We build carton-packing machines in which two tools close on a product from both sides and centre it.
We need a belt-driven linear axis with two carriages that open and close about a fixed middle, as a stock unit for all our machines.

1. Quantity: 500 a year.
2. Each carriage travels 375 mm, both by equal amounts in opposite directions. Closed, their centres are at most 170 mm apart.
3. Each carries 3 kg with the axis level, the load's centre of mass up to 50 mm above its mounting face. Speed is at least 1.8 m/s. They grip a product with 20 N. Closing, 4 s of grip and opening repeat every 8 s.
4. The drive is one of our stock servo motors: 100 W on a 230 V amplifier, 0.32 N m rated, 0.95 N m peak, 3000 rpm, rotor 0.1 kg cm². It has a 40 mm square flange, is 82 mm long, and has a 30 mm pilot, two M4 screws on a 46 mm circle and an 8 x 25 mm shaft that may take 60 N sideways.
5. The unit with its motor fits into 1250 x 210 x 70 mm (height) on a flat bed, and weighs at most 5 kg.
6. Our beds hold it from below with two rows of ten M4 screws, rows 44 mm apart, pitch 100 mm, and two 4 mm dowels 850 mm apart in one row.
7. Our tool plates need four M4 threads at 52 x 42 mm on each carriage, and two 3 mm dowel holes midway, 42 mm apart.
8. Paper dust falls from above in a dry hall. It must stay off guide and belt.
9. One six-pin M8 socket gives 24 V NPN signals: opening overrun, home, far carriage open, closing overrun. The first three can be adjusted on site. The frame has an M4 earth point.
10. During setting, loaded carriages may run against either end at 0.5 m/s without damage.
11. Belt tension can be adjusted from outside.
12. The maker should have milling, turning, grinding and sheet metal work, and established suppliers of castings, extrusions, mouldings, forgings, surface treatment and motion components.

**Design reasoning**

**1. The grip force sets the pulley**

Gripping with 20 N at each carriage takes 40 N from the belt. A 14-tooth pulley of 3 mm pitch moves the belt 42 mm a turn, at a pitch radius of 6.68 mm.
- Rated pull is 0.32 / 0.00668 = 48 N, and peak pull 142 N.
- Speed is 3000 / 60 x 42 = 2100 mm/s.
- Sixteen teeth would give 42 N, which leaves 2 N for friction. Twelve would give exactly 1.8 m/s, with no reserve.

The loaded carriages weigh about 6.6 kg together, or 6.8 kg with the rotor's share. Peak pull accelerates them at 142 / 6.8 = 21 m/s², so they reach full speed in 0.1 s.

**2. One belt loop moves both carriages**

Carriage A grips the upper run and carriage B the lower one, so they move equally and oppositely. A loop for each carriage would need a second idler and its own tension, and unequal stretch would shift the middle.

The belt is HTD 3M, 15 mm wide, with glass-fibre cords. It has 712 teeth and is stretched by 6 mm. I estimate 160 N in each run, to be tested.

**3. The motor stands across the end**

Folded under the drive head, a 40 mm motor and a 45 mm block would stack to 85 mm, over the 70 mm allowed. Along the travel it would need a right-angle gear. Across the travel it drives the pulley 1:1 through a jaw coupling rated at 5 N m, and the whole width is 183 mm.

**4. The belt's load stays off the motor**

Two runs at 160 N pull the pulley with 320 N, against the 60 N that the motor's shaft may take. The drive pulley therefore has two 698 bearings of its own, at about 160 N each, in one bore of the pulley block. A wave washer takes up their play. Teeth, journals and coupling stub are one piece of 7075, so no key or pin carries the reversing torque. Torsion in the 8 mm stub is 16 x 950 / (π x 8³) = 9 MPa.

**5. One rail fits between the bed screws**

The bed's rows are 44 mm apart, so the base needs walls there, and 31.6 mm remains between them. Two 9 mm rails with 20 mm blocks would need 40 mm. I use one wide rail, 18 x 7 mm, with a long 30 mm wide block under each carriage. The lower belt run passes 2 mm above the blocks.

At 21 m/s², a 3 kg load gives 63 N at 98 mm above the guide's middle, or 6.2 N m. The balls at the block's ends take most of it, so over the 38.5 mm steel length it counts as 6 x 6200 / 38.5 = 970 N, or 1 kN with the weight, against a rating of 3.43 kN. The block's four M3 screws stand 24 mm apart along the travel and take 6200 / (2 x 24) = 130 N each.

**6. The belt pulls on the carriage's legs, not on screws**

Each clamp has two heads of six teeth, joined by a web between the runs. The carriage body's legs stand between the heads with 0.1 mm play at each end, and take the pull on their end faces. The two M3 side screws only hold the clamp in place. Clamp B also joins the belt's ends.

**7. A steel strip closes the top**

Between the carriages, bellows would have to fold from 787 mm to 37 mm. Instead a magnetic stainless strip, 33 x 0.15 mm, lies over the 23.6 mm slot between the side covers. The carriage's neck is 22 mm wide. In each carriage the strip rises over an acetal arch of about 110 mm radius, and a roller at each end lays it down again. Bending stress is 200,000 x 0.15 / (2 x 110) = 136 MPa over the arch, and about 180 MPa at the foot of each slope, where the radius is 83 mm.

**8. Ends of travel and signals**

- Closed centres are 150 mm apart, which leaves room for a 24 mm centre stop.
- Polyurethane bumpers touch 1.5 mm past the open position and 12.5 mm past the closed one. They give 2.5 mm before the carriage body lands on the stop.
- Three slot sensors sit on brackets that slide in the front cover's T-slot. An inductive switch in the rear wall trips 2 mm past the closed position.
- The carriages carry nothing electric, so there is no cable chain. From the sensors, the leads run into grooves of the base, closed by the side covers, and on to the M8 socket.
- Anodised joints don't conduct, so the earth screw has a bare seat and thread in the base.

**9. Tension is set at the far end**

The idler runs in a sliding fork. Two M3 screws through the end cap draw it outward and an M4 set screw locks it. It can go 3 mm inward for fitting the belt and 4 mm outward for wear.

**Making, at 500 a year**

- Base, side covers and carriage bodies: extruded 6063-T6, sawn, then machined. Both side covers come from one section, turned end for end.
- End plate, end cap, pulley block, coupling housing, fork, belt clamps and centre stop: milled from 6061-T6 bar. Most have bores, threads or bearing seats that need machining in any case.
- Pulleys: cut from toothed 7075-T6 bar. Flanges and idler shaft: turned stainless steel.
- Carriage covers (ABS) and strip guides (acetal): moulded, 1000 of each a year, without side cores.
- Access cover, brackets, flags, clamp caps and strip clamps: laser-cut sheet, bent where needed.
- Bumpers and strip rollers: cut from TPU cord and acetal rod.
- Bought: motor, coupling, rail and blocks, bearings, belt, strip, magnets, sensors, wiring harness and screws.

**Assembly and service**

1. Screw down the rail, run on the blocks and lay in the harness.
2. Build the drive head, idler, belt and clamps on the bench, where every tooth mesh can be seen. Lower them into the base as one unit.
3. Fit the end cap, then tension the belt and lock the fork.
4. Fit the carriage bodies, centre stop and side covers.
5. Fit the sensors, strip guides, strip, rollers, flags and carriage covers.
6. Fit coupling and motor. The coupling's screws are tightened through a window under the access cover.

For a new belt, the end cap, the side covers and all that lies over the belt come off first. Then the belt drive lifts out whole, and the base stays on the bed.

**Check against the brief**

- Stroke and closed centres: met, 375 mm each and 150 mm.
- Payload at 50 mm height: met on the guide's rating, 1 kN of 3.43 kN by the working above. If that load acted all the way, and the rating is for 50 km, life is 50 x 3.43³ = 2000 km, or 2.7 million cycles. The brief names no life, so the buyer must still say whether this is enough.
- Speed: met, 2.1 m/s.
- Grip: 40 N of the rated 48 N. Friction of strip, rollers and wipers must stay under 8 N; to be tested.
- Cycle: √((142² x 0.4 + 40² x 4) / 8) = 43 N effective, against 48 N. Friction is left out; to be tested.
- Motor: its interface is met, with a 30 mm pilot bore, two M4 threads on a 46 mm circle and an 8 mm coupling bore, and the drive pulley's own bearings keep the belt's pull off its shaft.
- Size: met, 1109 x 183 x 60 mm over sockets and screw heads.
- Mass: 4.7 kg, an estimate; to be weighed.
- Bed and tool interfaces: met, with two rows of ten M4, 44 mm apart at 100 mm pitch, and dowel holes 850 mm apart; on each carriage four M4 at 52 x 42 mm and dowel holes 42 mm apart.
- Dust: to be tested.
- Signals and earth point: met, with supply and four NPN signals on six pins, three of them set by sliding brackets, and an M4 earth screw.
- Running against the ends at 0.5 m/s: 0.85 J of motion and 0.36 J from the motor go into four bumpers, 0.3 J each, and the jolt of the loads tilts the carriages on their guide blocks; to be tested. Stopping within 2.5 mm takes at least 0.5² / (2 x 0.0025) = 50 m/s² on average, which on 3 kg, 68 mm above the bumpers, gives 10 N m, and about twice that at the peak. Before release the peak must be worked out against the block's static moment rating; if it is over, the bumpers must be longer and softer.
- Tension from outside: met, at the end cap.

**Weak spots that stay open**

- The load's inertia is 29 times the rotor's, at the top of what servo makers allow. Tuning needs a trial.
- The stops don't absorb a run-away at 2.1 m/s, which carries 15 J. The amplifier must brake within the stroke. If the amplifier itself fails, a hand can be caught or a load thrown, so the axis can't be released to run until the machine has an interlocked guard round the whole travel and both ends that stops a thrown load. This need is missed, and the model doesn't have the guard. It can't be part of the unit, as the loads stand higher than the 70 mm allowed. A failed amplifier may drive on at peak torque, past 3000 rpm, and over the 0.39 m to the centre stop that gives √(2 x 21 x 0.39) = 4 m/s. For each machine there remain to be worked out: panels that stop 3 kg at 4 m/s, or 24 J, openings for the product that keep hands out, and a gate so far off, or locked for so long, that the carriages stand still before a hand can reach them, even if the amplifier doesn't brake.
- With the carriages open, the belt's run from drive pulley to carriage A is only 54 mm long. I estimate that it loses up to 138 of its 160 N at peak torque, so tension must be kept up.
- There is no holding brake, so the axis must lie level.

design.py (build123d, millimetres) builds the pieces and their assembly, and ends with product, the parts list, where each made piece names the folder of its shop programs. Its other words: bodies: what moves as one, the first standing still; joins: how the copies of a body hold; joints: a tree, each at 0 in the pose drawn; flexible: thin and springy; couples: gears, screws, belts and cables; cables: drawn only; order: each copy with the way it comes from, and how far; show: about six seconds of the product at work; stands: false if it is held, hung or bolted down; mounted: what a wall, door or bench holds; bends: pressed aside as the other moves; in_place: wound, tied or threaded where it sits; carries: the load of its use; yearly: how many are made in a year; spec: the ratings, loads, sizes and flows of such a product; drives: what moves each axis; tools: tool points with their payload. Part 1 of 2:

FILE: design.py
"""Size 50 belt axis: one servo motor and one belt move two carriages toward and away from each other, 375 mm each.

x runs along the travel from the base's drive end, z up from its underside; motor and sensors are on the -y side.
"""

import math

from build123d import *


# ---- Screws, by thread size
PITCH = {2.5: 0.45, 3: 0.5, 4: 0.7}
CLEAR = {2.5: 2.9, 3: 3.4, 4: 4.5}  # clearance holes
CBORE = {2.5: (4.8, 2.7), 3: (6, 3.5), 4: (7.5, 4.2)}  # counterbores for ISO 4762: diameter, depth
CSINK = {2.5: 5.8, 3: 6.9}  # countersinks for ISO 10642
SUNK = 0.09  # a countersunk head lies this far under the face
CAP_HEAD = {2.5: (4.5, 2), 3: (5.5, 2.5), 4: (7, 3)}  # diameter, key
BUTTON_HEAD = {2.5: (4.7, 1.4, 1.5), 3: (5.7, 1.65, 2), 4: (7.6, 2.2, 2.5)}  # diameter, height, key
FLAT_HEAD = {2.5: (5.6, 1.5), 3: (6.72, 2)}  # diameter, key
DOWEL_D, DOWEL_L = 3, 8
DOWEL_PRESS, DOWEL_SLIP = DOWEL_D - 0.02, DOWEL_D + 0.03  # reamed
REAM_STOCK, REAM_SHORT = 0.2, 0.6
LEAD_IN = 0.4

# ---- Layout
STROKE = 375
OVERRUN, GIVE = 1.5, 2.5  # from the open end of the stroke until the bumpers touch, and from there to the solid stops
HOME_A, HOME_B = 61, 961  # the carriages' centres, fully open
MIDDLE = (HOME_A + HOME_B) / 2
AXIS_X, AXIS_Z = -32, 27.5  # motor and drive pulley
CENTRES = 1050  # drive pulley to idler, with the belt tensioned
IDLER_X = AXIS_X + CENTRES

# ---- Base
BASE_L, BASE_W, BASE_H = 1039, 52, 14.5
SEAT_Z, SHELF_Z, CHANNEL_W = 6, 8.2, 31.6  # rail seat, the shelves beside it, between the walls
SEAT_PLAY = 0.3  # on the rail's free side
LINE_Z, LINE_W, LINE_DEEP = 4.4, 0.6, 0.3  # the fine groove above the datum edge
LEDGE_Y = 21.6  # the covers' screws
DUCT_IN, DUCT_OUT = 16.8, 19.4  # the leads are laid into a groove in each wall, which the side cover closes
DUCT_Y = (DUCT_IN + DUCT_OUT) / 2
HOLE_PITCH = 100
LEDGE_END = 39  # the first and last screws, under the sensors' brackets
LEDGE_X = [LEDGE_END, *[125 + HOLE_PITCH * k for k in range(9)], BASE_L - LEDGE_END]
LEDGE_TAP = 6.5
SHELF_Y = 12.7  # the centre stop's screws and the lower end screws
MOUNT_X, MOUNT_Y, MOUNT_TAP = [70 + HOLE_PITCH * k for k in range(10)], 22, 7.5  # M4 from below, blind, in the walls
MOUNT_PIN_X, MOUNT_PIN_D, MOUNT_PIN_DEEP = (95, 945), 4, 6
END_SCREW_ROWS, END_TAP = ((SHELF_Y, 4.1), (22.2, 11)), 8.5  # y and z of the end cap's screws
LEAD_D, LEAD_BEND = 1.8, 5.6
NOTCH_W, TURN_W, TURN_L, TURN_Y = 3, 6, 2, 20.4  # a lead's way in under the front cover, and the room for its turn into the duct
NOTCH_Z = BASE_H - NOTCH_W / 2
BUSH_D, BUSH_BORE, BUSH_L = 3.2, 2, 3  # the cover squeezes it in the notch, and it closes on the lead
PORT_X, PORT_W, PORT_BODY, PORT_FLANGE = 25, 10, 9.6, 3  # the sensor socket is laid into a notch in the rear wall
PORT_Z = BASE_H - PORT_W / 2
PORT_BX, PORT_SCREW_Z, PORT_TAP = 17, 6.3, 6
CROSSING_W, CROSSING_L, CROSSING_Y = 8, 5, -14.8  # the leads leave the front duct, and cross the floor ahead of the rail
EARTH_X, EARTH_Z, EARTH_TAP, EARTH_SEAT_D, EARTH_SEAT = 55, 5.5, 7, 9.5, 0.5  # M4 earth screw in the rear side, on a bare spot face
LUG_L, LUG_T, LUG_D, SERRATED_T = 11, 0.5, 3.4, 0.8  # its ring lug, and a serrated washer as it is squeezed

# ---- Side covers
LEDGE_Z, TOP_Z, EDGE = 20, 47.5, 1
WALL_Y, WALL_T = 18.2, 1.5
SEAM = 0.3  # at each end, for the saw's tolerance
BULGE_Y, BULGE_Z = 19, 37.4
SLOT_Z, SLOT_MOUTH, SLOT_H, SLOT_LIP, SLOT_ROOM = 43, 3.2, 5.8, 1, 2  # T-slot for M3 thin nuts, ISO 4035
BULGE_IN, LIP_Y, LIP_Z = 15, 11.8, 45.3
MAGNET_Y, MAGNET_W, MAGNET_T = 14.1, 2.5, 1

# ---- Guide: wide miniature rail of size 9
RAIL_L, RAIL_W, RAIL_H, RAIL_PITCH, RAIL_HOLES, RAIL_SINK = 962, 18, 7, 30, 32, 4.5
RAIL_X = [MIDDLE + RAIL_PITCH * (k - (RAIL_HOLES - 1) / 2) for k in range(RAIL_HOLES)]
GUIDE_L, GUIDE_STEEL, GUIDE_W, GUIDE_H, GUIDE_GAP, GUIDE_TAP = 50.7, 38.5, 30, 12, 2.9, 3
GUIDE_BX, GUIDE_BY = 24, 23
GUIDE_Z = SEAT_Z + GUIDE_H

# ---- Belt and pulleys: HTD 3M, 14 teeth, 42 mm a turn
BELT_PITCH, BELT_W, BELT_BACK, BELT_LAND = 3, 15, 0.8, 0.38
BELT_TOOTH = [(0.4, 1.15), (0.85, 0.65), (1, 0)]  # half a tooth: along the belt, depth
TEETH = 14
TRAVEL_A_TURN = TEETH * BELT_PITCH
PITCH_R = TRAVEL_A_TURN / (2 * math.pi)
PULLEY_R, PULLEY_W = PITCH_R - BELT_LAND, 15.8
GROOVE_W, GROOVE_DEEP, TIP_R = 2, 1.28, 0.25
FLANGE_D, FLANGE_T, FLANGE_L, FLARE_D, FLARE = 16, 0.8, 1.1, 13, 0.3  # the flare leads the belt in
BEARING_Y = PULLEY_W / 2 + FLANGE_L  # the bearings' inner faces
DRIVE_D, DRIVE_HUB, IDLER_D, IDLER_HUB = 8, 10.5, 6, 8  # the shafts, and the hubs that bear on the inner rings
DRIVE_FIT, IDLER_FIT = 0.01, 0.004  # ground m5 on aluminium, which gives, and k5 on steel; more would take up the small bearings' clearance
SLIP_FIT, STUB_PLAY = 0.03, 0.01  # reamed bores; the front bearing slides over the coupling's stub
CLIP_GROOVE, CLIP_SLOT, CLIP_T, CLIP_END, CLIP_PLAY = 5.7, 0.8, 0.7, 0.8, 0.1  # DIN 471
DRIVE_BEARING = (11.5, 16.4, 19, 6)  # 698: inner ring, shield, outside, width
IDLER_BEARING = (8.2, 11.5, 13, 5)  # F686ZZ
IDLER_RIM_D, IDLER_RIM_T, IDLER_HEAD = 15, 1.1, 1.2
WAVE_H, WAVE_PRELOAD = 1, 0.2  # the washer's room, and what it is drawn over that; it is 1.9 high when free

# ---- End plate, end cap
PLATE_T, PLATE_W, PLATE_H, PLATE_CORNER = 10, 53, 54.5, 2
PLATE_LIFT = 0.3  # it stands on its foot, clear of the machine's bed
CAP_T = 8
SPIGOT_L, SPIGOT_H, SPIGOT_PLAY = 2, 6, 0.2  # the end cap's spigot enters the base's channel
FOOT_L, FOOT_TOP, FOOT_SCREW_X, FOOT_SCREW_Y = 18, 16.5, (4.5, 13.5), 12.4  # the end plate's foot is screwed down in that channel
FOOT_W = CHANNEL_W - 2 * SPIGOT_PLAY
BOSS_W, BOSS_H = 20.4, 10  # stops the carriage, and carries the strip's clamp
WINDOW_W, WINDOW_H, WINDOW_R = 17, 18, 3  # the belt's way
HEAD_Y, HEAD_SCREW_Z, HEAD_DOWEL_Z, HEAD_TAP = 13, (22, 33), 11.5, 7  # the pulley block's screws and dowels
DOWEL_DEEP = 4.5

# ---- Drive head
HEAD_H = 45
BLOCK_W, BLOCK_FRONT, BLOCK_EDGE, OPENING_D = 36, 21, 0.5, 17
BLOCK_BACK = -PLATE_T - AXIS_X
HOUSING_L, HOUSING_W, HOUSING_CORNER = 53, 42, 1
HOUSING_WALL, HOUSING_HOLE, HOUSING_PCD, HOUSING_TAP = 6.5, 15, 24, 6.3
HOUSING_SPIGOT = BLOCK_W / 2 - BEARING_Y - DRIVE_BEARING[3] - WAVE_H
PILOT_PLAY = 0.03
LID_W, LID_L, LID_T, LID_R, LID_PLAY, LID_BX, LID_BY = 35, 44, 3, 4.5, 0.4, 16, 36
HATCH_W, HATCH_L, HATCH_R = 22, 27, 4.5  # under the lid
MOTOR_Y = -BLOCK_W / 2 - HOUSING_L
MOTOR_W, MOTOR_L, MOTOR_PILOT, MOTOR_PCD, MOTOR_FLANGE, MOTOR_SHAFT, MOTOR_TAP = 40, 82, 30, 46, 5, 25, 8.5  # 40 mm servo flange
MOTOR_BODY, MOTOR_SHIELD, MOTOR_TIE = 47, 54, 16.5  # where the stator and the rear shield end, and the corners of the shield's screws
SOCKETS, SOCKET_WAY = ((-6, 38.5), (2, 68)), 8  # power and encoder: over the motor's axis, behind its flange
COUPLING_Y, COUPLING_D, COUPLING_HUB, COUPLING_SCREW = -45, 20, 10, 6.6
DRIVE_SHAFT_END = COUPLING_Y + COUPLING_HUB / 2

# ---- Take-up fork, about the idler's axis
FORK_NOSE, FORK_POCKET, FORK_BACK, FORK_HEEL = 10, 10, 17, 15
FORK_TOP, FORK_UNDER = 8, 8.5  # carriage B's end passes over the cheeks; the foot lies under the flanges
FORK_SLOT, FORK_R, FORK_HEEL_Z = 18.4, 2.6, 15
FORK_FLOAT = 0.3  # between the bearings' rims, so that the circlip never loads one bearing against the other
FORK_W = 2 * (BEARING_Y + IDLER_BEARING[3] - IDLER_RIM_T) - FORK_FLOAT
FORK_SEAT, FORK_LEAD_IN = IDLER_BEARING[2], 0.3  # H7
TENSION_Y, TENSION_SINK, LOCK_L = 6.2, 3, 8  # the fork goes 3 inward to fit the belt, and 4 outward, to the end cap, to take up wear

# ---- Belt clamps: two toothed heads on a web that lies between the runs
CLAMP_X, CLAMP_TEETH, CLAMP_WAY, CLAMP_UNDER, CLAMP_CAP_T, SQUEEZE = 30, 6, 17.2, 2.8, 2, 0.2
CLAMP_L = CLAMP_TEETH * BELT_PITCH
CLAMP_IN, CLAMP_OUT = CLAMP_X - CLAMP_L / 2, CLAMP_X + CLAMP_L / 2
CLAMP_CAP_L, CLAMP_CAP_W = CLAMP_L - 1, 30.4
CLAMP_TOP = round(PITCH_R + BELT_BACK - SQUEEZE, 1)  # from the pulleys' axes to the cap
CLAMP_CAP_TOP = CLAMP_TOP + CLAMP_CAP_T
WEB_W, WEB_TOP, WEB_BX, WEB_TAP, RELIEF_D = 16.4, 4, 11, 7, 5

# ---- Carriage body under the strip
SLIDE_L, SLIDE_W, ROOF_Z = 96, 28.6, 47
LEG_X, LEG_LEAD_IN = CLAMP_IN - 0.1, 0.5  # the legs go between the clamp's heads, and take the belt's pull on their ends
TUNNEL_Y, TUNNEL_Z = (-WEB_W / 2, WEB_W / 2 + 0.3), 36  # the clamp's web is drawn against the front leg
DATUM_Z, DATUM_TOP, DATUM_OUT, DATUM_LEAD_IN = 15.5, 20, 16, 0.3  # a lip on the rear leg lies against the guide block's datum side
CAP_ROOM_Z, HEAD_ROOM_W, HEAD_ROOM_Z = 37.1, 6.6, 38.8  # over the clamp's caps, and over their screws
SHOULDER_Z, SLIDE_SEAT, NECK_W = 40.8, 40.5, 22  # the guide block's screws bear on spot faces in the shoulders, and end 0.5 short of its threads' floor

# ---- Carriage body over the strip, and its cover
PAD_Z, PAD_L, PAD_W, PAD_PITCH, PAD_Y, PAD_TAP = 60, 14, 6, 26, 21, 8
TABLE_W, TABLE_UNDER, DECK_Z, DECK_L, BAY_R = 48, 48.2, 51.5, 46, 5.2
RIB_IN, RIB_L, HORN_X, HORN_Y, HORN_Z = 17.2, 76, SLIDE_L / 2, 20.5, 54.2  # the horns carry the strip's rollers
COVER_L, COVER_FLAT, COVER_W, COVER_TIP_W = 113, 84, 52, 43
COVER_Z, COVER_TOP, COVER_TIP_Z = TABLE_UNDER, 59, 53.5
COVER_WALL, COVER_ROOF, DRAFT = 1.6, 2, 1
COVER_TAP = 5.5
RIB_Z = COVER_TOP - COVER_ROOF
GATE_W, GATE_Z = 34, 50.4  # lets the strip into the nose
BAY_L, BAY_Z, BAY_CORNER = 21, 54.7, 2.5  # leaves the flag's seat free

# ---- Sealing strip
STRIP_W, STRIP_T = 33, 0.15
CROWN_Z, HUMP_L, ARCH_R, ARCH_L, ARCH_W, STRIP_PLAY = 55.2, 108, 110, 48, 33.6, 0.05
ARCH_SCREW_Y, ARCH_TAP, ARCH_WEAR = 4.5, 6, 0.5  # the guide may wear so far before the strip meets its screws
ROLLER_X, ROLLER_Z = 45, 51.2  # on the hump's slope, 0.5 over the flat strip, so that they never pinch it
ROLLER_D, ROLLER_L, ROLLER_BORE, ROLLER_PIN_L = 6, 33.8, 3.2, 45  # the pins slide in by hand, and the carriage cover keeps them in
KEEPER_L, KEEPER_W, KEEPER_T, KEEPER_R, KEEPER_BY = 6.5, 32, 1, 0.5, 16
KEEPER_END, KEEPER_TAP = 3.5, 6
KEEPER_X = (KEEPER_END, BASE_L - KEEPER_END)

# ---- Bumpers in the carriages' ends, and what they meet
BUMPER_D, BUMPER_Y, BUMPER_Z = 7, 5.2, 41.5  # 95 Shore A; they stop the loaded carriages from 0.8 m/s, and beyond that the body's end lands on the stop
POCKET_D, POCKET_DEEP, BULGE_D, BULGE_DEEP = 7.1, 8, 9, 5.5  # a bumper's seat, and the room for it to swell
BUMPER_L = POCKET_DEEP + GIVE
PLATE_BOSS = HOME_A - SLIDE_L / 2 - GIVE - OVERRUN
CAP_BOSS = BASE_L - HOME_B - SLIDE_L / 2 - GIVE - OVERRUN
STOP_L, STOP_W, STOP_SEAT, STOP_HEAD_W, STOP_TOP = 24, 31, 31.2, 19.4, 46.8  # the centre stop bridges rail and belt; the bumpers meet it 12.5 past the stroke
STOP_WAY_W, STOP_WAY_Z, STOP_BELT_W = 19, 13.4, 16.6

# ---- Sensors
FLAG_W, FLAG_T, FLAG_R, FLAG_TOP, FLAG_STEP, FLAG_TIP = 15, 0.8, 0.8, 54.3, 47.8, 38
FLAG_SCREW_Z, FLAG_BX, FLAG_TAP = 51.8, 8, 3.8
TRIP = 1  # the brackets slide in the T-slot: the open limit is set to trip this far past the open position, carriage B's sensor this far before it
BEAM_X, BEAM_Y, BEAM_PITCH = FLAG_W / 2 + TRIP, -29.5, 20
SENSOR_HOLE_X, SENSOR_BY, SENSOR_TAB, SENSOR_BACK, SENSOR_PINS, SENSOR_PIN_Z = 6.3, 7, 2, 11, 17, 3
PLUG_L, PLUG_W, PLUG_H = 7.5, 12, 4
BRACKET_L, BRACKET_T, BRACKET_R, BRACKET_TOP, BRACKET_Z, BRACKET_OUT = 52, 1.5, 1, 46.3, 28.6, 36.5
BRACKET_HOLES, BRACKET_BX = (-22.5, -3.5, 22.5), 44  # the holes are tapped in the sheet: three turns of M3 carry a sensor
SENSOR_AT = ((HOME_A - BEAM_X, -1), (HOME_A - BEAM_X + BEAM_PITCH, 1), (HOME_B + FLAG_W / 2 - TRIP, 1))  # open limit, home, B open: the beam, and the way that the pins point
BRACKET_X = [x + way * (BRACKET_HOLES[-1] - SENSOR_HOLE_X) for x, way in SENSOR_AT]
LEAD_DROP = 4.8  # past its bracket's end, a lead goes down to its notch
LEAD_X = [x + way * (BRACKET_L / 2 + LEAD_DROP) for x, (_, way) in zip(BRACKET_X, SENSOR_AT)]
SWITCH_L, SWITCH_W, SWITCH_Z, SWITCH_TRIP = 25, 5, 9.4, 2  # the closing limit lies in the rear wall, and senses guide block A this far past the stroke
SWITCH_X, SWITCH_Y = HOME_A + STROKE + SWITCH_TRIP + (GUIDE_STEEL + SWITCH_W - SWITCH_L) / 2, (CHANNEL_W + SWITCH_W) / 2

DOWN = (Align.CENTER, Align.CENTER, Align.MAX)
UP = (Align.CENTER, Align.CENTER, Align.MIN)
FACING = {"+x": (0, 90, 0), "-x": (0, -90, 0), "+y": (-90, 0, 0), "-y": (90, 0, 0), "+z": (0, 0, 0), "-z": (180, 0, 0)}


def at(x, y, z, facing="+z"):
    """A place whose own z points the way named."""
    return Location((x, y, z), FACING[facing])


def pair(span):
    return (-span / 2, span / 2)


def grid(a, b):
    return [(u, v) for u in pair(a) for v in pair(b)]


def on_circle(d, angles=(45, 135, 225, 315)):
    return [(d / 2 * math.cos(math.radians(a)), d / 2 * math.sin(math.radians(a))) for a in angles]


def mirrored(half):
    """The corners of one half, followed by their image across the upright axis."""
    return half + [(-c[0], *c[1:]) for c in reversed(half)]


def chamfered(u0, u1, v0, v1, low, high):
    """A rectangle's corners, the lower two cut by low and the upper two by high."""
    return [(u1 - low, v0), (u1, v0 + low), (u1, v1 - high), (u1 - high, v1), (u0 + high, v1), (u0, v1 - high), (u0, v0 + low), (u0 + low, v0)]


def outline(corners):
    """A face through corners (u, v), or (u, v, radius) where they are rounded."""
    with BuildSketch() as sketch:
        Polygon(*[c[:2] for c in corners], align=None)
        for u, v, radius in [c for c in corners if len(c) == 3]:
            fillet(sketch.vertices().sort_by_distance((u, v, 0))[0], radius)
    return sketch.sketch


def blind(d, depth):
    Cylinder(d / 2, depth, align=DOWN, mode=Mode.SUBTRACT)


def lead_in(d, size=LEAD_IN):
    Cone(d / 2, d / 2 + size, size, align=DOWN, mode=Mode.SUBTRACT)


def tapped(size, depth):
    """A blind thread, drilled three pitches deeper."""
    blind(size, depth)
    blind(size - PITCH[size], depth + 3 * PITCH[size])


def reamed(d, depth):
    """A blind dowel hole, drilled a little deeper than it is reamed."""
    blind(d, depth)
    blind(round(d) - REAM_STOCK, depth + REAM_SHORT)


def counterbored(size, depth):
    blind(CLEAR[size], depth)
    blind(*CBORE[size])


def countersunk(size, depth):
    blind(CLEAR[size], depth)
    lead_in(CLEAR[size], (CSINK[size] - CLEAR[size]) / 2)


def turned(corners):
    """A solid of revolution about z through corners (radius, z)."""
    with BuildPart() as part:
        revolve(Plane.XZ * outline(corners), Axis.Z)
    return part.part


# ======== Body


def base_section(stock=0):
    """The extrusion; stock is left on the rail's seat and shoulders."""
    w, line = BASE_W / 2, LINE_W / 2
    wall = [(w, 0), (w, LINE_Z - line), (w - LINE_DEEP, LINE_Z), (w, LINE_Z + line), (w, BASE_H - LINE_DEEP), (w - LINE_DEEP, BASE_H)]
    side = wall + [(DUCT_OUT, BASE_H), (DUCT_OUT, SHELF_Z), (DUCT_IN, SHELF_Z), (DUCT_IN, BASE_H), (CHANNEL_W / 2, BASE_H), (CHANNEL_W / 2, SHELF_Z)]
    datum, free = RAIL_W / 2 - stock, -RAIL_W / 2 - SEAT_PLAY + stock
    seat = [(datum, SHELF_Z), (datum, SEAT_Z + stock), (free, SEAT_Z + stock), (free, SHELF_Z)]
    return side + seat + [(-y, z) for y, z in reversed(side)]


def toward_port(x):
    return 1 if x < PORT_X else -1


END_SCREWS = [(side * y, z) for y, z in END_SCREW_ROWS for side in (-1, 1)]
FOOT_SCREWS = [(x, y) for x in FOOT_SCREW_X for y in pair(2 * FOOT_SCREW_Y)]
BASE_SLOTS = {  # width, floor, and the two ends of each
    "Notch for a lead": (NOTCH_W, BASE_H - NOTCH_W, [[(x, -BASE_W / 2 - NOTCH_W), (x, -TURN_Y)] for x in LEAD_X]),
    "Turn of a lead": (TURN_W, BASE_H - NOTCH_W, [[(x, -TURN_Y), (x + toward_port(x) * TURN_L, -TURN_Y)] for x in LEAD_X]),
    "Way out of the front duct": (CROSSING_W, SHELF_Z, [[(PORT_X + u, CROSSING_Y) for u in pair(CROSSING_L)]]),
    "Notch for the socket": (PORT_W, BASE_H - PORT_W, [[(PORT_X, BASE_W / 2 + PORT_W), (PORT_X, CHANNEL_W / 2)]]),
    "Seat of the closing limit": (SWITCH_W, SWITCH_Z, [[(SWITCH_X + u, SWITCH_Y) for u in pair(SWITCH_L)]]),
}


def make_base():
    with BuildPart() as base:
        extrude(Plane.YZ * outline(base_section()), BASE_L, dir=(1, 0, 0))
        for width, floor, paths in BASE_SLOTS.values():
            with BuildSketch(Plane.XY.offset(floor)):
                for start, end in paths:
                    SlotCenterPoint((Vector(start) + Vector(end)) / 2, end, width)
            extrude(amount=BASE_H, mode=Mode.SUBTRACT)
        with Locations(*[(x, 0, SEAT_Z) for x in RAIL_X]):
            blind(3, SEAT_Z)
        with Locations(*[(x, y, SHELF_Z) for x, y in FOOT_SCREWS]):
            blind(4, SHELF_Z)
        with Locations(*[(MIDDLE, y, SHELF_Z) for y in pair(2 * SHELF_Y)]):
            blind(3, SHELF_Z)
        with Locations(*[(x, y, BASE_H) for x in LEDGE_X for y in pair(2 * LEDGE_Y)]):
            tapped(2.5, LEDGE_TAP)
        with Locations(*[at(x, y, 0, "-z") for x in MOUNT_X for y in pair(2 * MOUNT_Y)]):
            tapped(4, MOUNT_TAP)
        with Locations(*[at(x, MOUNT_Y, 0, "-z") for x in MOUNT_PIN_X]):
            reamed(MOUNT_PIN_D, MOUNT_PIN_DEEP)
        with Locations(*[at(BASE_L, y, z, "+x") for y, z in END_SCREWS]):
            tapped(3, END_TAP)
        with Locations(*[at(PORT_X + u, BASE_W / 2, PORT_SCREW_Z, "+y") for u in pair(PORT_BX)]):
            tapped(2.5, PORT_TAP)
        with Locations(at(EARTH_X, BASE_W / 2, EARTH_Z, "+y")):
            blind(EARTH_SEAT_D, EARTH_SEAT)
            tapped(4, EARTH_SEAT + EARTH_TAP)
    return base.part


def cover_section(side):
    w, inner, lip, step = BASE_W / 2, WALL_Y - WALL_T, BULGE_Y - SLOT_LIP, BULGE_Y - WALL_Y
    mouth, room, (near, far) = SLOT_MOUTH / 2, SLOT_H / 2, (MAGNET_Y + u for u in pair(MAGNET_W + 0.1))
    ledge = [(inner, BASE_H), (w - LINE_DEEP, BASE_H), (w, BASE_H + LINE_DEEP), (w, LEDGE_Z - EDGE), (w - EDGE, LEDGE_Z), (WALL_Y, LEDGE_Z), (WALL_Y, BULGE_Z - step), (BULGE_Y, BULGE_Z)]
    slot = [(BULGE_Y, -mouth), (lip, -mouth), (lip, -room), (lip - SLOT_ROOM, -room), (lip - SLOT_ROOM, room), (lip, room), (lip, mouth), (BULGE_Y, mouth)]
    top = [(BULGE_Y, TOP_Z - EDGE), (BULGE_Y - EDGE, TOP_Z), (far, TOP_Z), (far, TOP_Z - MAGNET_T), (near, TOP_Z - MAGNET_T), (near, TOP_Z), (LIP_Y, TOP_Z)]
    inside = [(LIP_Y, LIP_Z), (BULGE_IN, LIP_Z), (BULGE_IN, BULGE_Z + inner - BULGE_IN), (inner, BULGE_Z)]
    return [(side * y, z) for y, z in ledge + [(y, SLOT_Z + z) for y, z in slot] + top + inside][::side]


def side_cover(side):
    with BuildPart() as cover:
        extrude(Plane.YZ.offset(SEAM) * outline(cover_section(side)), BASE_L - 2 * SEAM, dir=(1, 0, 0))
        with Locations(*[(x, side * LEDGE_Y, LEDGE_Z) for x in LEDGE_X]):
            counterbored(2.5, LEDGE_Z - BASE_H)
    return cover.part


def make_front_side_cover():
    return side_cover(-1)


def make_rear_side_cover():
    return side_cover(1)


PLATE_OUTLINE = chamfered(-PLATE_W / 2, PLATE_W / 2, PLATE_LIFT, PLATE_H, EDGE, PLATE_CORNER)
FOOT_OUTLINE = mirrored([(FOOT_W / 2 - LEAD_IN, SHELF_Z), (FOOT_W / 2, SHELF_Z + LEAD_IN), (FOOT_W / 2, FOOT_TOP)])
SPIGOT_OUTLINE = chamfered(-FOOT_W / 2, FOOT_W / 2, SHELF_Z + SPIGOT_PLAY, SHELF_Z + SPIGOT_H, EDGE, EDGE)
BOSS_OUTLINE = mirrored([(BOSS_W / 2, TOP_Z - BOSS_H), (BOSS_W / 2, TOP_Z)])


def make_end_plate():
    with BuildPart() as plate:
        extrude(Plane.YZ * outline(PLATE_OUTLINE), PLATE_T, dir=(-1, 0, 0))
        chamfer(plate.faces().sort_by(Axis.X)[0].edges(), LEAD_IN)
        extrude(Plane.YZ * outline(FOOT_OUTLINE), FOOT_L, dir=(1, 0, 0))
        extrude(Plane.YZ * outline(BOSS_OUTLINE), PLATE_BOSS, dir=(1, 0, 0))
        with BuildSketch(Plane.YZ):
            with Locations((0, AXIS_Z)):
                RectangleRounded(WINDOW_W, WINDOW_H, WINDOW_R)
        extrude(amount=-PLATE_T, mode=Mode.SUBTRACT)
        with Locations(*[at(0, y, z, "+x") for y in pair(2 * HEAD_Y) for z in HEAD_SCREW_Z]):
            counterbored(3, PLATE_T)
        with Locations(*[(x, y, FOOT_TOP) for x, y in FOOT_SCREWS]):
            blind(CLEAR[4], FOOT_TOP - SHELF_Z)
        with Locations(*[at(-PLATE_T, y, HEAD_DOWEL_Z, "-x") for y in pair(2 * HEAD_Y)]):
            reamed(DOWEL_PRESS, DOWEL_DEEP)
        with Locations(*[(KEEPER_END, y, TOP_Z) for y in pair(KEEPER_BY)]):
            tapped(2.5, KEEPER_TAP)
    return plate.part


CAP_R = 1.55  # the cutter's radius in the corners of the end cap's outline
CAP_FLANK = [
    (BASE_W / 2, 0), (BASE_W / 2, LEDGE_Z - EDGE), (BASE_W / 2 - EDGE, LEDGE_Z), (WALL_Y, LEDGE_Z, CAP_R),
    (WALL_Y, BULGE_Z - BULGE_Y + WALL_Y, CAP_R), (BULGE_Y, BULGE_Z), (BULGE_Y, SLOT_Z - SLOT_MOUTH / 2),
    (BULGE_Y - SLOT_LIP - SLOT_ROOM, SLOT_Z - SLOT_MOUTH / 2, CAP_R), (BULGE_Y - SLOT_LIP - SLOT_ROOM, SLOT_Z + SLOT_MOUTH / 2, CAP_R),
    (BULGE_Y, SLOT_Z + SLOT_MOUTH / 2), (BULGE_Y, TOP_Z - EDGE), (BULGE_Y - EDGE, TOP_Z)]


def make_end_cap():
    with BuildPart() as cap:
        extrude(Plane.YZ * outline(mirrored(CAP_FLANK)), CAP_T, dir=(1, 0, 0))
        extrude(Plane.YZ * outline(SPIGOT_OUTLINE), SPIGOT_L, dir=(-1, 0, 0))
        chamfer(cap.faces().sort_by(Axis.X)[0].edges(), LEAD_IN)
        extrude(Plane.YZ * outline(BOSS_OUTLINE), CAP_BOSS, dir=(-1, 0, 0))
        with Locations(*[at(CAP_T, y, z, "+x") for y, z in END_SCREWS]):
            counterbored(3, CAP_T)
        with Locations(*[at(CAP_T, y, AXIS_Z, "+x") for y in pair(2 * TENSION_Y)]):
            blind(CLEAR[3], CAP_T)
            blind(CBORE[3][0], TENSION_SINK)
        with Locations(at(CAP_T, 0, AXIS_Z, "+x")):
            blind(4, CAP_T)
        with Locations(*[(-KEEPER_END, y, TOP_Z) for y in pair(KEEPER_BY)]):
            tapped(2.5, KEEPER_TAP)
    return cap.part


def make_centre_stop():
    with BuildPart() as stop:
        with Locations((0, 0, SHELF_Z)):
            Box(STOP_L, STOP_W, STOP_SEAT - SHELF_Z, align=UP)
            Box(STOP_L, STOP_HEAD_W, STOP_TOP - SHELF_Z, align=UP)
            Box(STOP_L, STOP_WAY_W, STOP_WAY_Z - SHELF_Z, align=UP, mode=Mode.SUBTRACT)
            Box(STOP_L, STOP_BELT_W, TUNNEL_Z - SHELF_Z, align=UP, mode=Mode.SUBTRACT)
        with Locations(*[(0, y, STOP_SEAT) for y in pair(2 * SHELF_Y)]):
            blind(CLEAR[3], STOP_SEAT - SHELF_Z)
    return stop.part


def make_bumper():
    with BuildPart() as bumper:
        Cylinder(BUMPER_D / 2, BUMPER_L, align=UP)
    return bumper.part


# ======== Drive head; block and housing have their origins on the motor's axis

BLOCK_OUTLINE = chamfered(-BLOCK_FRONT, BLOCK_BACK, -HEAD_H / 2, HEAD_H / 2, BLOCK_EDGE, BLOCK_EDGE)
HOUSING_OUTLINE = chamfered(-HOUSING_W / 2, HOUSING_W / 2, -HEAD_H / 2, HEAD_H / 2, HOUSING_CORNER, HOUSING_CORNER)
MOTOR_SCREWS = on_circle(MOTOR_PCD, (135, 315))
BLOCK_BORE_DEEP = BLOCK_W / 2 + BEARING_Y + DRIVE_BEARING[3]
HATCH_DEEP = HEAD_H / 2 - math.sqrt(MOTOR_PILOT**2 - HATCH_W**2) / 2


def make_pulley_block():
    with BuildPart() as block:
        extrude(Plane.XZ * outline(BLOCK_OUTLINE), BLOCK_W / 2, both=True)
        chamfer(block.faces().filter_by(Axis.Y).edges(), LEAD_IN)
        with Locations(at(0, -BLOCK_W / 2, 0, "-y")):
            blind(DRIVE_BEARING[2], BLOCK_BORE_DEEP)
            blind(OPENING_D, BLOCK_W)
            lead_in(DRIVE_BEARING[2])
        with BuildSketch(Plane.YZ):
            RectangleRounded(WINDOW_W, WINDOW_H, WINDOW_R)
        extrude(amount=BLOCK_BACK, mode=Mode.SUBTRACT)
        with Locations(*[at(x, -BLOCK_W / 2, z, "-y") for x, z in on_circle(HOUSING_PCD)]):
            tapped(3, HOUSING_TAP)
        with Locations(*[at(BLOCK_BACK, y, z - AXIS_Z, "+x") for y in pair(2 * HEAD_Y) for z in HEAD_SCREW_Z]):
            tapped(3, HEAD_TAP)
        with Locations(*[at(BLOCK_BACK, y, HEAD_DOWEL_Z - AXIS_Z, "+x") for y in pair(2 * HEAD_Y)]):
            reamed(DOWEL_SLIP, DOWEL_DEEP)
    return block.part


def make_coupling_housing():
    """y = 0 is the face that bears on the pulley block."""
    with BuildPart() as housing:
        extrude(Plane.XZ * outline(HOUSING_OUTLINE), HOUSING_L, dir=(0, -1, 0))
        chamfer(housing.faces().filter_by(Axis.Y).edges(), LEAD_IN)
        with Locations(at(0, 0, 0, "+y")):
            Cylinder((DRIVE_BEARING[2] - PILOT_PLAY) / 2, HOUSING_SPIGOT, align=UP)
        chamfer(housing.faces().sort_by(Axis.Y)[-1].edges(), LEAD_IN)
        with Locations(at(0, -HOUSING_L, 0, "-y")):
            blind(MOTOR_PILOT, HOUSING_L - HOUSING_WALL)
            blind(HOUSING_HOLE, HOUSING_L + HOUSING_SPIGOT)
            lead_in(MOTOR_PILOT)
        with Locations(*[at(x, 0, z, "+y") for x, z in on_circle(HOUSING_PCD)]):
            blind(CLEAR[3], HOUSING_WALL)
        with Locations(*[at(x, -HOUSING_L, z, "-y") for x, z in MOTOR_SCREWS]):
            tapped(4, MOTOR_TAP)
        top = Plane(origin=(0, -HOUSING_L / 2, HEAD_H / 2))
        with BuildSketch(top):
            RectangleRounded(LID_W + 2 * LID_PLAY, LID_L + 2 * LID_PLAY, LID_R + LID_PLAY)
        extrude(amount=-LID_T, mode=Mode.SUBTRACT)
        with BuildSketch(top):
            RectangleRounded(HATCH_W, HATCH_L, HATCH_R)
        extrude(amount=-HATCH_DEEP - 0.5, mode=Mode.SUBTRACT)
        with Locations(*[(x, y - HOUSING_L / 2, HEAD_H / 2) for x, y in grid(LID_BX, LID_BY)]):
            blind(3, HATCH_DEEP)
    return housing.part


def make_access_cover():
    with BuildPart() as lid:
        with BuildSketch():
            RectangleRounded(LID_W, LID_L, LID_R)
        extrude(amount=LID_T)
        with Locations(*[(x, y, LID_T) for x, y in grid(LID_BX, LID_BY)]):
            countersunk(3, LID_T)
    return lid.part


GROOVE_R = PULLEY_R - GROOVE_DEEP + GROOVE_W / 2  # to the centre of a groove's round floor
DRIVE_JOURNAL, IDLER_JOURNAL, STUB_D = DRIVE_D + DRIVE_FIT, IDLER_D + IDLER_FIT, DRIVE_D - STUB_PLAY
DRIVE_FACE, IDLER_FACE = BEARING_Y + DRIVE_BEARING[3], BEARING_Y + IDLER_BEARING[3]  # the bearings' outer faces
CLIP_Y = IDLER_FACE + CLIP_PLAY
IDLER_TIP = CLIP_Y + CLIP_SLOT + CLIP_END


def toothed_section():
    """The section of the hobbed pulley bar."""
    with BuildSketch() as section:
        Circle(PULLEY_R)
        with PolarLocations(GROOVE_R, TEETH):
            Circle(GROOVE_W / 2, mode=Mode.SUBTRACT)
        fillet([tip for tip in section.vertices() if math.hypot(tip.X, tip.Y) > GROOVE_R], TIP_R)
    return section.sketch


def make_drive_pulley():
    """Teeth, journals and the coupling's stub are one piece, so that no joint carries the reversing torque; the stub points to -z."""
    with BuildPart() as pulley:
        extrude(toothed_section(), PULLEY_W / 2, both=True)
        Cylinder(DRIVE_JOURNAL / 2, 2 * DRIVE_FACE)
        Cylinder(STUB_D / 2, -DRIVE_SHAFT_END, align=DOWN)
        ends = pulley.faces().sort_by(Axis.Z)
        chamfer(ends[0].edges() + ends[-1].edges(), LEAD_IN)
    return pulley.part


def make_idler_shaft():
    """z = 0 at the pulley's middle, the head toward -z, the circlip's groove toward +z."""
    r, head, groove, end = IDLER_JOURNAL / 2, IDLER_HUB / 2, CLIP_GROOVE / 2, -IDLER_FACE - IDLER_HEAD
    with BuildPart() as shaft:
        revolve(Plane.XZ * outline([
            (0, end), (head - LEAD_IN, end), (head, end + LEAD_IN), (head, -IDLER_FACE), (r, -IDLER_FACE), (r, CLIP_Y), (groove, CLIP_Y), (groove, CLIP_Y + CLIP_SLOT),
            (r, CLIP_Y + CLIP_SLOT), (r, IDLER_TIP - FORK_LEAD_IN), (r - FORK_LEAD_IN, IDLER_TIP), (0, IDLER_TIP)]), Axis.Z)
    return shaft.part


def make_pulley():
    """The idler: it carries no torque, and is bonded to its shaft."""
    with BuildPart() as pulley:
        extrude(toothed_section(), PULLEY_W / 2, both=True)
        with Locations(at(0, 0, PULLEY_W / 2), at(0, 0, -PULLEY_W / 2, "-z")):
            blind(IDLER_D + SLIP_FIT, PULLEY_W)
            lead_in(IDLER_D + SLIP_FIT)
    return pulley.part


def pulley_flange(shaft, hub):
    """z = 0 is the face toward the belt; the hub points to -z."""
    with BuildPart() as flange:
        revolve(Plane.XZ * outline([(0, -FLANGE_L), (hub / 2, -FLANGE_L), (hub / 2, -FLANGE_T), (FLANGE_D / 2, -FLANGE_T), (FLANGE_D / 2, -FLARE), (FLARE_D / 2, 0), (0, 0)]), Axis.Z)
        blind(shaft + SLIP_FIT, FLANGE_L)
        lead_in(shaft + SLIP_FIT)
    return flange.part


def make_drive_flange():
    return pulley_flange(DRIVE_D, DRIVE_HUB)


def make_pulley_flange():
    return pulley_flange(IDLER_D, IDLER_HUB)


def make_take_up_fork():
    """The origin lies on the idler's axis."""
    floor, heel = SHELF_Z - AXIS_Z, FORK_HEEL_Z - AXIS_Z
    with BuildPart() as fork:
        with Locations(((FORK_BACK - FORK_NOSE) / 2, 0, FORK_TOP)):
            Box(FORK_BACK + FORK_NOSE, FORK_W, FORK_TOP + FORK_UNDER, align=DOWN)
        foot = [(-FORK_NOSE, floor), (FORK_HEEL, floor), (FORK_HEEL, heel), (FORK_BACK, heel), (FORK_BACK, -FORK_UNDER), (-FORK_NOSE, -FORK_UNDER)]
        extrude(Plane.XZ * outline(foot), FOOT_W / 2, both=True)
        slot = [(-2 * FORK_NOSE, -FORK_SLOT / 2), (FORK_POCKET, -FORK_SLOT / 2, FORK_R), (FORK_POCKET, FORK_SLOT / 2, FORK_R), (-2 * FORK_NOSE, FORK_SLOT / 2)]
        extrude(outline(slot), FORK_UNDER, both=True, mode=Mode.SUBTRACT)
        with Locations(at(0, FORK_W / 2, 0, "+y"), at(0, -FORK_W / 2, 0, "-y")):
            blind(FORK_SEAT, FORK_W / 2)
            lead_in(FORK_SEAT, FORK_LEAD_IN)
        with Locations(*[at(FORK_BACK, y, 0, "+x") for y in pair(2 * TENSION_Y)]):
            blind(3, FORK_BACK - FORK_POCKET + 1)
    return fork.part


# ======== Carriage; origins lie under its centre, at z = 0


TABLE_QUARTER = [(HORN_X, HORN_Y), (RIB_L / 2 + TABLE_W / 2 - HORN_Y, HORN_Y, 4), (RIB_L / 2, TABLE_W / 2)]
TABLE_OUTLINE = mirrored([(c[0], -c[1], *c[2:]) for c in reversed(TABLE_QUARTER)] + TABLE_QUARTER)
PADS = [(PAD_PITCH * k, y) for k in (-1, 0, 1) for y in pair(2 * PAD_Y)]
COVER_SCREWS = grid(PAD_PITCH, 2 * PAD_Y)


def carriage_section(stock=0):
    """The extrusion; stock is left on the pads, and the legs are drawn down to the lip's edge."""
    (near, far), pad, side = TUNNEL_Y, TABLE_W / 2 - PAD_W, SLIDE_W / 2
    table = [(TABLE_W / 2, TABLE_UNDER), (TABLE_W / 2, PAD_Z + stock), (pad, PAD_Z + stock), (pad, RIB_Z), (RIB_IN, RIB_Z), (RIB_IN, DECK_Z)]
    top = mirrored([(side, SHOULDER_Z), (NECK_W / 2, SHOULDER_Z), (NECK_W / 2, TABLE_UNDER)] + table)
    front = [(-side, DATUM_Z), (near - LEG_LEAD_IN, DATUM_Z), (near - LEG_LEAD_IN, GUIDE_Z), (near, GUIDE_Z + LEG_LEAD_IN), (near, TUNNEL_Z)]
    rear = [(far, TUNNEL_Z), (far, GUIDE_Z + LEG_LEAD_IN), (far + LEG_LEAD_IN, GUIDE_Z), (far + LEG_LEAD_IN, DATUM_Z)]
    return top + front + rear + [(DATUM_OUT, DATUM_Z), (DATUM_OUT, DATUM_TOP), (side, DATUM_TOP + DATUM_OUT - side)]


def make_carriage_body():
    slope, (inner, outer) = GUIDE_Z + LEG_LEAD_IN - DATUM_Z, (CLAMP_X + u for u in pair(HEAD_ROOM_W))
    clamp_room = [(LEG_X - slope, DATUM_Z), (SLIDE_L / 2, DATUM_Z), (SLIDE_L / 2, TUNNEL_Z), (CLAMP_OUT, TUNNEL_Z), (CLAMP_OUT, CAP_ROOM_Z), (outer, CAP_ROOM_Z),
                  (outer, HEAD_ROOM_Z), (inner, HEAD_ROOM_Z), (inner, CAP_ROOM_Z), (LEG_X, CAP_ROOM_Z), (LEG_X, GUIDE_Z + LEG_LEAD_IN)]
    seat = [(-GUIDE_W / 2, DATUM_Z), (GUIDE_W / 2 + DATUM_LEAD_IN, DATUM_Z), (GUIDE_W / 2, DATUM_Z + DATUM_LEAD_IN), (GUIDE_W / 2, GUIDE_Z), (-GUIDE_W / 2, GUIDE_Z)]
    with BuildPart() as body:
        extrude(Plane.YZ * outline(carriage_section()), HORN_X, both=True)
        extrude(outline(TABLE_OUTLINE), PAD_Z, dir=(0, 0, 1), mode=Mode.INTERSECT)
        with BuildSketch(Plane.XY.offset(RIB_Z)):
            Rectangle(RIB_L, TABLE_W)
            with Locations(*PADS):
                Rectangle(PAD_L, PAD_W, mode=Mode.SUBTRACT)
        extrude(amount=PAD_Z - RIB_Z, mode=Mode.SUBTRACT)
        with Locations(*[(x, 0, HORN_Z) for x in pair(RIB_L + HORN_X)]):
            Box(HORN_X, TABLE_W, PAD_Z, align=UP, mode=Mode.SUBTRACT)
        with BuildSketch(Plane.XY.offset(ROOF_Z)):  # bays for the strip's slopes
            with GridLocations(DECK_L + HORN_X, 0, 2, 1):
                RectangleRounded(HORN_X, 2 * RIB_IN, BAY_R)
        extrude(amount=PAD_Z, mode=Mode.SUBTRACT)
        with BuildSketch(Plane.XZ):
            add(outline(clamp_room))
            mirror(about=Plane.YZ)
        extrude(amount=TABLE_W / 2, both=True, mode=Mode.SUBTRACT)
        extrude(Plane.YZ * outline(seat), HORN_X, both=True, mode=Mode.SUBTRACT)
        with Locations(*[(x, y, DECK_Z) for x, y in grid(GUIDE_BX, GUIDE_BY)]):
            blind(CBORE[3][0], DECK_Z - SLIDE_SEAT)
            blind(CLEAR[3], DECK_Z - GUIDE_Z)
        with Locations(*[at(x, -SLIDE_W / 2, AXIS_Z, "-y") for x in pair(WEB_BX)]):
            blind(CLEAR[3], SLIDE_W / 2)
        with Locations(*[(x, y, PAD_Z) for x, y in PADS if x]):
            tapped(4, PAD_TAP)
        with Locations(*[(x, y, PAD_Z) for x, y in PADS if not x]):
            reamed(DOWEL_D, DOWEL_DEEP)
        with Locations(*[(x, y, RIB_Z) for x, y in COVER_SCREWS]):
            tapped(2.5, COVER_TAP)
        with Locations(*[(0, y, DECK_Z) for y in pair(2 * ARCH_SCREW_Y)]):
            tapped(3, ARCH_TAP)
        with Locations(*[at(x, y, ROLLER_Z, "+y" if y > 0 else "-y") for x, y in grid(2 * ROLLER_X, 2 * HORN_Y)]):
            blind(ROLLER_BORE, HORN_Y)
            lead_in(ROLLER_BORE)
        with Locations(*[at(x, y, BUMPER_Z, "+x" if x > 0 else "-x") for x, y in grid(SLIDE_L, 2 * BUMPER_Y)]):
            blind(POCKET_D, POCKET_DEEP)
            blind(BULGE_D, BULGE_DEEP)
            with Locations((0, 0, -BULGE_DEEP)):  # the drill's point leads the bumper into its seat
                Cone(POCKET_D / 2, BULGE_D / 2, 0.3 * (BULGE_D - POCKET_D), align=DOWN, mode=Mode.SUBTRACT)
        with Locations(*[at(x, -TABLE_W / 2, FLAG_SCREW_Z, "-y") for x in pair(FLAG_BX)]):
            tapped(2.5, FLAG_TAP)
    return body.part


CLAMP_GROOVES = [x + BELT_PITCH * (k - (CLAMP_TEETH - 1) / 2) for x in pair(2 * CLAMP_X) for k in range(CLAMP_TEETH)]
CLAMP_OUTLINE = mirrored([(CLAMP_IN, -WEB_W / 2), (CLAMP_IN, -SLIDE_W / 2), (CLAMP_OUT, -SLIDE_W / 2), (CLAMP_OUT, SLIDE_W / 2), (CLAMP_IN, SLIDE_W / 2), (CLAMP_IN, WEB_W / 2)])
CLAMP_RELIEFS = grid(2 * CLAMP_IN - RELIEF_D, WEB_W)  # they clear the square corners of the carriage's legs
CAP_SCREWS = grid(2 * CLAMP_X, GUIDE_BY)


def clamp_groove():
    with BuildPart() as groove:
        with BuildSketch():
            SlotCenterToCenter(BELT_W, GROOVE_W, rotation=90)
        extrude(amount=GROOVE_W)
        fillet(groove.edges().group_by(Axis.Z)[0], 0.48 * GROOVE_W)
    return groove.part


def make_belt_clamp():
    """z = 0 is level with the pulleys' axes. It grips the run on its +z side, and lets the other one pass."""
    with BuildPart() as clamp:
        with BuildSketch(Plane.XY.offset(-CLAMP_UNDER)):
            add(outline(CLAMP_OUTLINE))
            with Locations(*CLAMP_RELIEFS):
                Circle(RELIEF_D / 2, mode=Mode.SUBTRACT)
        extrude(amount=CLAMP_UNDER + CLAMP_TOP)
        with Locations((0, 0, CLAMP_TOP)):
            Box(2 * CLAMP_IN, SLIDE_W, CLAMP_TOP - WEB_TOP, align=DOWN, mode=Mode.SUBTRACT)
            Box(2 * CLAMP_OUT, CLAMP_WAY, CLAMP_TOP - PULLEY_R, align=DOWN, mode=Mode.SUBTRACT)
        with Locations(*[(x, 0, PULLEY_R - GROOVE_DEEP) for x in CLAMP_GROOVES]):
            add(clamp_groove(), mode=Mode.SUBTRACT)
        with Locations(*[(x, y, CLAMP_TOP) for x, y in CAP_SCREWS]):
            blind(3, CLAMP_TOP + CLAMP_UNDER)
        with Locations(*[at(x, -WEB_W / 2, 0, "-y") for x in pair(WEB_BX)]):
            tapped(3, WEB_TAP)
    return clamp.part


def make_clamp_cap():
    with BuildPart() as cap:
        with BuildSketch():
            RectangleRounded(CLAMP_CAP_L, CLAMP_CAP_W, EDGE)
            with GridLocations(0, GUIDE_BY, 1, 2):
                Circle(CLEAR[3] / 2, mode=Mode.SUBTRACT)
        extrude(amount=CLAMP_CAP_T)
    return cap.part


ARCH_TOP = CROWN_Z - STRIP_PLAY
ARCH_END = ARCH_TOP - ARCH_R + math.sqrt(ARCH_R**2 - ARCH_L**2 / 4)


def make_strip_guide():
    with BuildPart() as guide:
        with BuildSketch(Plane.XZ):
            with BuildLine():
                Polyline((-ARCH_L / 2, ARCH_END), (-ARCH_L / 2, DECK_Z), (ARCH_L / 2, DECK_Z), (ARCH_L / 2, ARCH_END))
                ThreePointArc((ARCH_L / 2, ARCH_END), (0, ARCH_TOP), (-ARCH_L / 2, ARCH_END))
            make_face()
        extrude(amount=ARCH_W / 2, both=True)
        with Locations(*[(0, y, ARCH_TOP) for y in pair(2 * ARCH_SCREW_Y)]):
            blind(CSINK[3], ARCH_WEAR)
            with Locations((0, 0, -ARCH_WEAR)):
                countersunk(3, ARCH_TOP - DECK_Z)
    return guide.part


def make_strip_roller():
    with BuildPart() as roller:
        Cylinder(ROLLER_D / 2, ROLLER_L)
        chamfer(roller.edges().filter_by(GeomType.CIRCLE), LEAD_IN)
        Hole(ROLLER_BORE / 2)
    return roller.part

def cover_body(wall=0, roof=0):
    """The carriage cover's outside or, with wall and roof, the room in it."""
    nose = (COVER_L - COVER_FLAT) / 2
    plan = mirrored([(COVER_FLAT / 2, -COVER_W / 2), (COVER_L / 2, -COVER_TIP_W / 2), (COVER_L / 2, COVER_TIP_W / 2), (COVER_FLAT / 2, COVER_W / 2)])
    side = mirrored([(COVER_L / 2 + nose, 0), (COVER_L / 2 + nose, 2 * COVER_TIP_Z - COVER_TOP - roof), (COVER_FLAT / 2, COVER_TOP - roof)])
    with BuildPart() as body:
        with BuildSketch(Plane.XY.offset(COVER_Z)):
            add(outline(plan))
            if wall:
                offset(amount=-wall, kind=Kind.INTERSECTION)
        extrude(amount=PAD_Z - COVER_Z, taper=DRAFT)
        extrude(Plane.XZ * outline(side), COVER_W, both=True, mode=Mode.INTERSECT)
    return body.part


def cover_room(beyond=0):
    """All that the mould's core forms: the room, the pads' windows, and the strip's gates and the flag's bay, which run out beyond the walls."""
    window = COVER_W / 2 - COVER_WALL - PAD_Y
    with BuildPart() as room:
        add(cover_body(COVER_WALL, COVER_ROOF))
        fillet([edge for edge in room.edges() if edge.center().Z > COVER_Z + 0.1], COVER_WALL / 4)
        with BuildSketch(Plane.XY.offset(COVER_Z)):
            with Locations(*PADS):
                Rectangle(PAD_L + 2 * window - PAD_W, 2 * window)
        extrude(amount=COVER_TOP - COVER_Z, taper=DRAFT)
        extrude(Plane.YZ * outline(mirrored([(GATE_W / 2 + 0.2, COVER_Z), (GATE_W / 2, GATE_Z)])), COVER_L / 2 + beyond, both=True)
        extrude(Plane.XZ * outline(mirrored([(BAY_L / 2 + 0.4, COVER_Z), (BAY_L / 2, BAY_Z, BAY_CORNER)])), COVER_W / 2 + beyond, both=True)
    return room.part


def make_carriage_cover():
    with BuildPart() as cover:
        add(cover_body())
        add(cover_room(), mode=Mode.SUBTRACT)
        with Locations(*[(x, y, COVER_TOP) for x, y in COVER_SCREWS]):
            countersunk(2.5, COVER_ROOF)
    return cover.part


def make_sensor_flag():
    seat, blade, t, r = -TABLE_W / 2, BEAM_Y + FLAG_T / 2, FLAG_T, FLAG_R
    section = [(seat, FLAG_TOP), (seat - t, FLAG_TOP), (seat - t, FLAG_STEP, r), (blade - t, FLAG_STEP, r + t), (blade - t, FLAG_TIP), (blade, FLAG_TIP),
               (blade, FLAG_STEP - t, r), (seat, FLAG_STEP - t, r + t)]
    with BuildPart() as flag:
        extrude(Plane.YZ * outline(section), FLAG_W / 2, both=True)
        with Locations(*[at(x, seat, FLAG_SCREW_Z, "+y") for x in pair(FLAG_BX)]):
            blind(CLEAR[2.5], t)
    return flag.part


# ======== Strip clamps and sensor brackets


def make_strip_clamp():
    with BuildPart() as clamp:
        with BuildSketch():
            RectangleRounded(KEEPER_L, KEEPER_W, KEEPER_R)
            with GridLocations(0, KEEPER_BY, 1, 2):
                Circle(CLEAR[2.5] / 2, mode=Mode.SUBTRACT)
        extrude(amount=KEEPER_T)
    return clamp.part


def make_sensor_bracket():
    t, r = BRACKET_T, BRACKET_R
    section = [(-BULGE_Y, BRACKET_TOP), (-BULGE_Y - t, BRACKET_TOP), (-BULGE_Y - t, BRACKET_Z, r), (-BRACKET_OUT, BRACKET_Z), (-BRACKET_OUT, BRACKET_Z - t), (-BULGE_Y, BRACKET_Z - t, r + t)]
    with BuildPart() as bracket:
        extrude(Plane.YZ * outline(section), BRACKET_L / 2, both=True)
        with Locations(*[at(x, -BULGE_Y, SLOT_Z, "+y") for x in pair(BRACKET_BX)]):
            blind(CLEAR[3], t)
        with Locations(*[(x, BEAM_Y + y, BRACKET_Z) for x in BRACKET_HOLES for y in pair(SENSOR_BY)]):
            blind(3, t)
    return bracket.part


# ======== Bought units


def rail_section(play=0):
    w, h = RAIL_W / 2 + play, RAIL_H + play
    return mirrored([(w, -play), (w, 3.4), (w - 1, 4.2), (w - 1, 4.8), (w, 5.6), (w, h - 0.4), (w - 0.4, h)])


def make_guide_rail():
    with BuildPart() as rail:
        extrude(Plane.YZ * outline(rail_section()), RAIL_L / 2, both=True)
        with Locations(*[(x - MIDDLE, 0, RAIL_H) for x in RAIL_X]):
            blind(3.5, RAIL_H)
            blind(6, RAIL_SINK)
    return rail.part


def make_guide_block():
    with BuildPart() as block:
        with Locations((0, 0, GUIDE_GAP)):
            Box(GUIDE_STEEL, GUIDE_W, GUIDE_H - GUIDE_GAP, align=UP)
            Box(GUIDE_L, GUIDE_W - 0.8, GUIDE_H - GUIDE_GAP - 0.5, align=UP)  # ball returns and wipers
        extrude(Plane.YZ * outline(rail_section(0.1)), GUIDE_L / 2, both=True, mode=Mode.SUBTRACT)
        with Locations(*[(x, y, GUIDE_H) for x, y in grid(GUIDE_BX, GUIDE_BY)]):
            blind(3, GUIDE_TAP)
    return block.part


def belt_point(s, h):
    """The point s along the belt from the top of the drive pulley, and h outside its pitch line."""
    r, wrap = PITCH_R + h, math.pi * PITCH_R
    if s < CENTRES:
        return s, r
    if s < CENTRES + wrap:
        turn = (s - CENTRES) / PITCH_R
        return CENTRES + r * math.sin(turn), r * math.cos(turn)
    x, z = belt_point(s - CENTRES - wrap, h)
    return CENTRES - x, -z


BELT_TEETH = 2 * CENTRES // BELT_PITCH + TEETH


def make_timing_belt():
    # It is cut from the roll, and its ends meet between the heads of carriage B's clamp; drawn closed
    tooth = [(-u, h) for u, h in reversed(BELT_TOOTH)] + BELT_TOOTH
    inside = [belt_point((k + 0.5) * BELT_PITCH + u, -BELT_LAND - h) for k in range(BELT_TEETH) for u, h in tooth]
    with BuildSketch() as back:
        with Locations((CENTRES / 2, 0)):
            SlotCenterToCenter(CENTRES, 2 * (PITCH_R + BELT_BACK))
    with BuildPart() as belt:
        extrude(Plane.XZ.offset(-BELT_W / 2) * Face(back.wire(), [Wire.make_polygon(inside)]), BELT_W, dir=(0, -1, 0), clean=False)
    return belt.part


def make_sealing_strip():
    """It lies on the side covers, and rises over the guide in each carriage."""
    half = HUMP_L / 2
    turn = 2 * math.atan((CROWN_Z - TOP_Z) / half)
    with BuildPart() as strip:
        with BuildSketch(Plane.XZ):
            with BuildLine():
                for t in (0, STRIP_T):
                    x, z = (ARCH_R + t) * math.sin(turn), CROWN_Z - ARCH_R + (ARCH_R + t) * math.cos(turn)
                    for home in (HOME_A, HOME_B):
                        TangentArc((home - half, TOP_Z + t), (home - x, z), tangent=(1, 0))
                        ThreePointArc((home - x, z), (home, CROWN_Z + t), (home + x, z))
                        TangentArc((home + half, TOP_Z + t), (home + x, z), tangent=(-1, 0))
                    Line((HOME_A + half, TOP_Z + t), (HOME_B - half, TOP_Z + t))
                for end, foot in ((0, HOME_A - half), (BASE_L, HOME_B + half)):
                    Polyline((foot, TOP_Z), (end, TOP_Z), (end, TOP_Z + STRIP_T), (foot, TOP_Z + STRIP_T))
            make_face()
        extrude(amount=STRIP_W / 2, both=True)
        with Locations(*[(x, y, TOP_Z + STRIP_T) for x in KEEPER_X for y in pair(KEEPER_BY)]):
            blind(CLEAR[2.5], STRIP_T)
    return strip.part


def make_magnet_strip():
    with BuildPart() as magnet:
        Box(BASE_L - 1, MAGNET_W, MAGNET_T, align=DOWN)
    return magnet.part


def inner_ring(bore, bearing):
    return turned([(bore / 2, 0), (bearing[0] / 2, 0), (bearing[0] / 2, bearing[3]), (bore / 2, bearing[3])])


def outer_ring(bearing, rim=False):
    bore, shield, outside, width = bearing[0] / 2 + 0.05, bearing[1] / 2, bearing[2] / 2, bearing[3]
    edge = [(outside, width - IDLER_RIM_T), (IDLER_RIM_D / 2, width - IDLER_RIM_T), (IDLER_RIM_D / 2, width)] if rim else [(outside, width)]
    return turned([(bore, 0.3), (shield, 0.3), (shield, 0), (outside, 0), *edge, (shield, width), (shield, width - 0.3), (bore, width - 0.3)])


def make_drive_bearing_inner():
    return inner_ring(DRIVE_D, DRIVE_BEARING)


def make_drive_bearing_outer():
    return outer_ring(DRIVE_BEARING)


def make_idler_bearing_inner():
    return inner_ring(IDLER_D, IDLER_BEARING)


def make_idler_bearing_outer():
    return outer_ring(IDLER_BEARING, rim=True)


def make_wave_washer():
    sheet, wave = 0.25, (WAVE_H + WAVE_PRELOAD - 0.25) / 2
    turns = [math.radians(10 * k) for k in range(36)]
    rims = [Edge.make_spline([(d / 2 * math.cos(a), d / 2 * math.sin(a), wave + wave * math.cos(3 * a)) for a in turns], periodic=True) for d in (15.3, 18.6)]
    with BuildPart() as washer:
        extrude(Face.make_surface_from_curves(*rims), amount=sheet, dir=(0, 0, 1))
    return washer.part


def make_circlip():
    inner, lug, gap = CLIP_GROOVE / 2, 2.7, 1.5
    with BuildPart() as ring:
        with BuildSketch():
            with Locations((0, 0.26)):
                Circle(inner + 1.04)
            with Locations((0, -0.6 * inner)):
                Rectangle(6.3, inner + lug, align=(Align.CENTER, Align.MAX))
            Circle(inner + lug, mode=Mode.INTERSECT)
            Circle(inner, mode=Mode.SUBTRACT)
            Rectangle(gap, 2 * (inner + lug), align=(Align.CENTER, Align.MAX), mode=Mode.SUBTRACT)
            with Locations((-1.95, -3.9), (1.95, -3.9)):
                Circle(0.6, mode=Mode.SUBTRACT)
        extrude(amount=CLIP_T)
    return ring.part


def sectors(angles, span, inner):
    """Ring sectors of the coupling's jaws or spider, centred on angles."""
    with BuildSketch() as sketch:
        for a in angles:
            add(outline([(0, 0), *on_circle(2 * COUPLING_D, (a - span / 2, a + span / 2))]))
        Circle(COUPLING_D / 2, mode=Mode.INTERSECT)
        Circle(inner, mode=Mode.SUBTRACT)
    return sketch.sketch
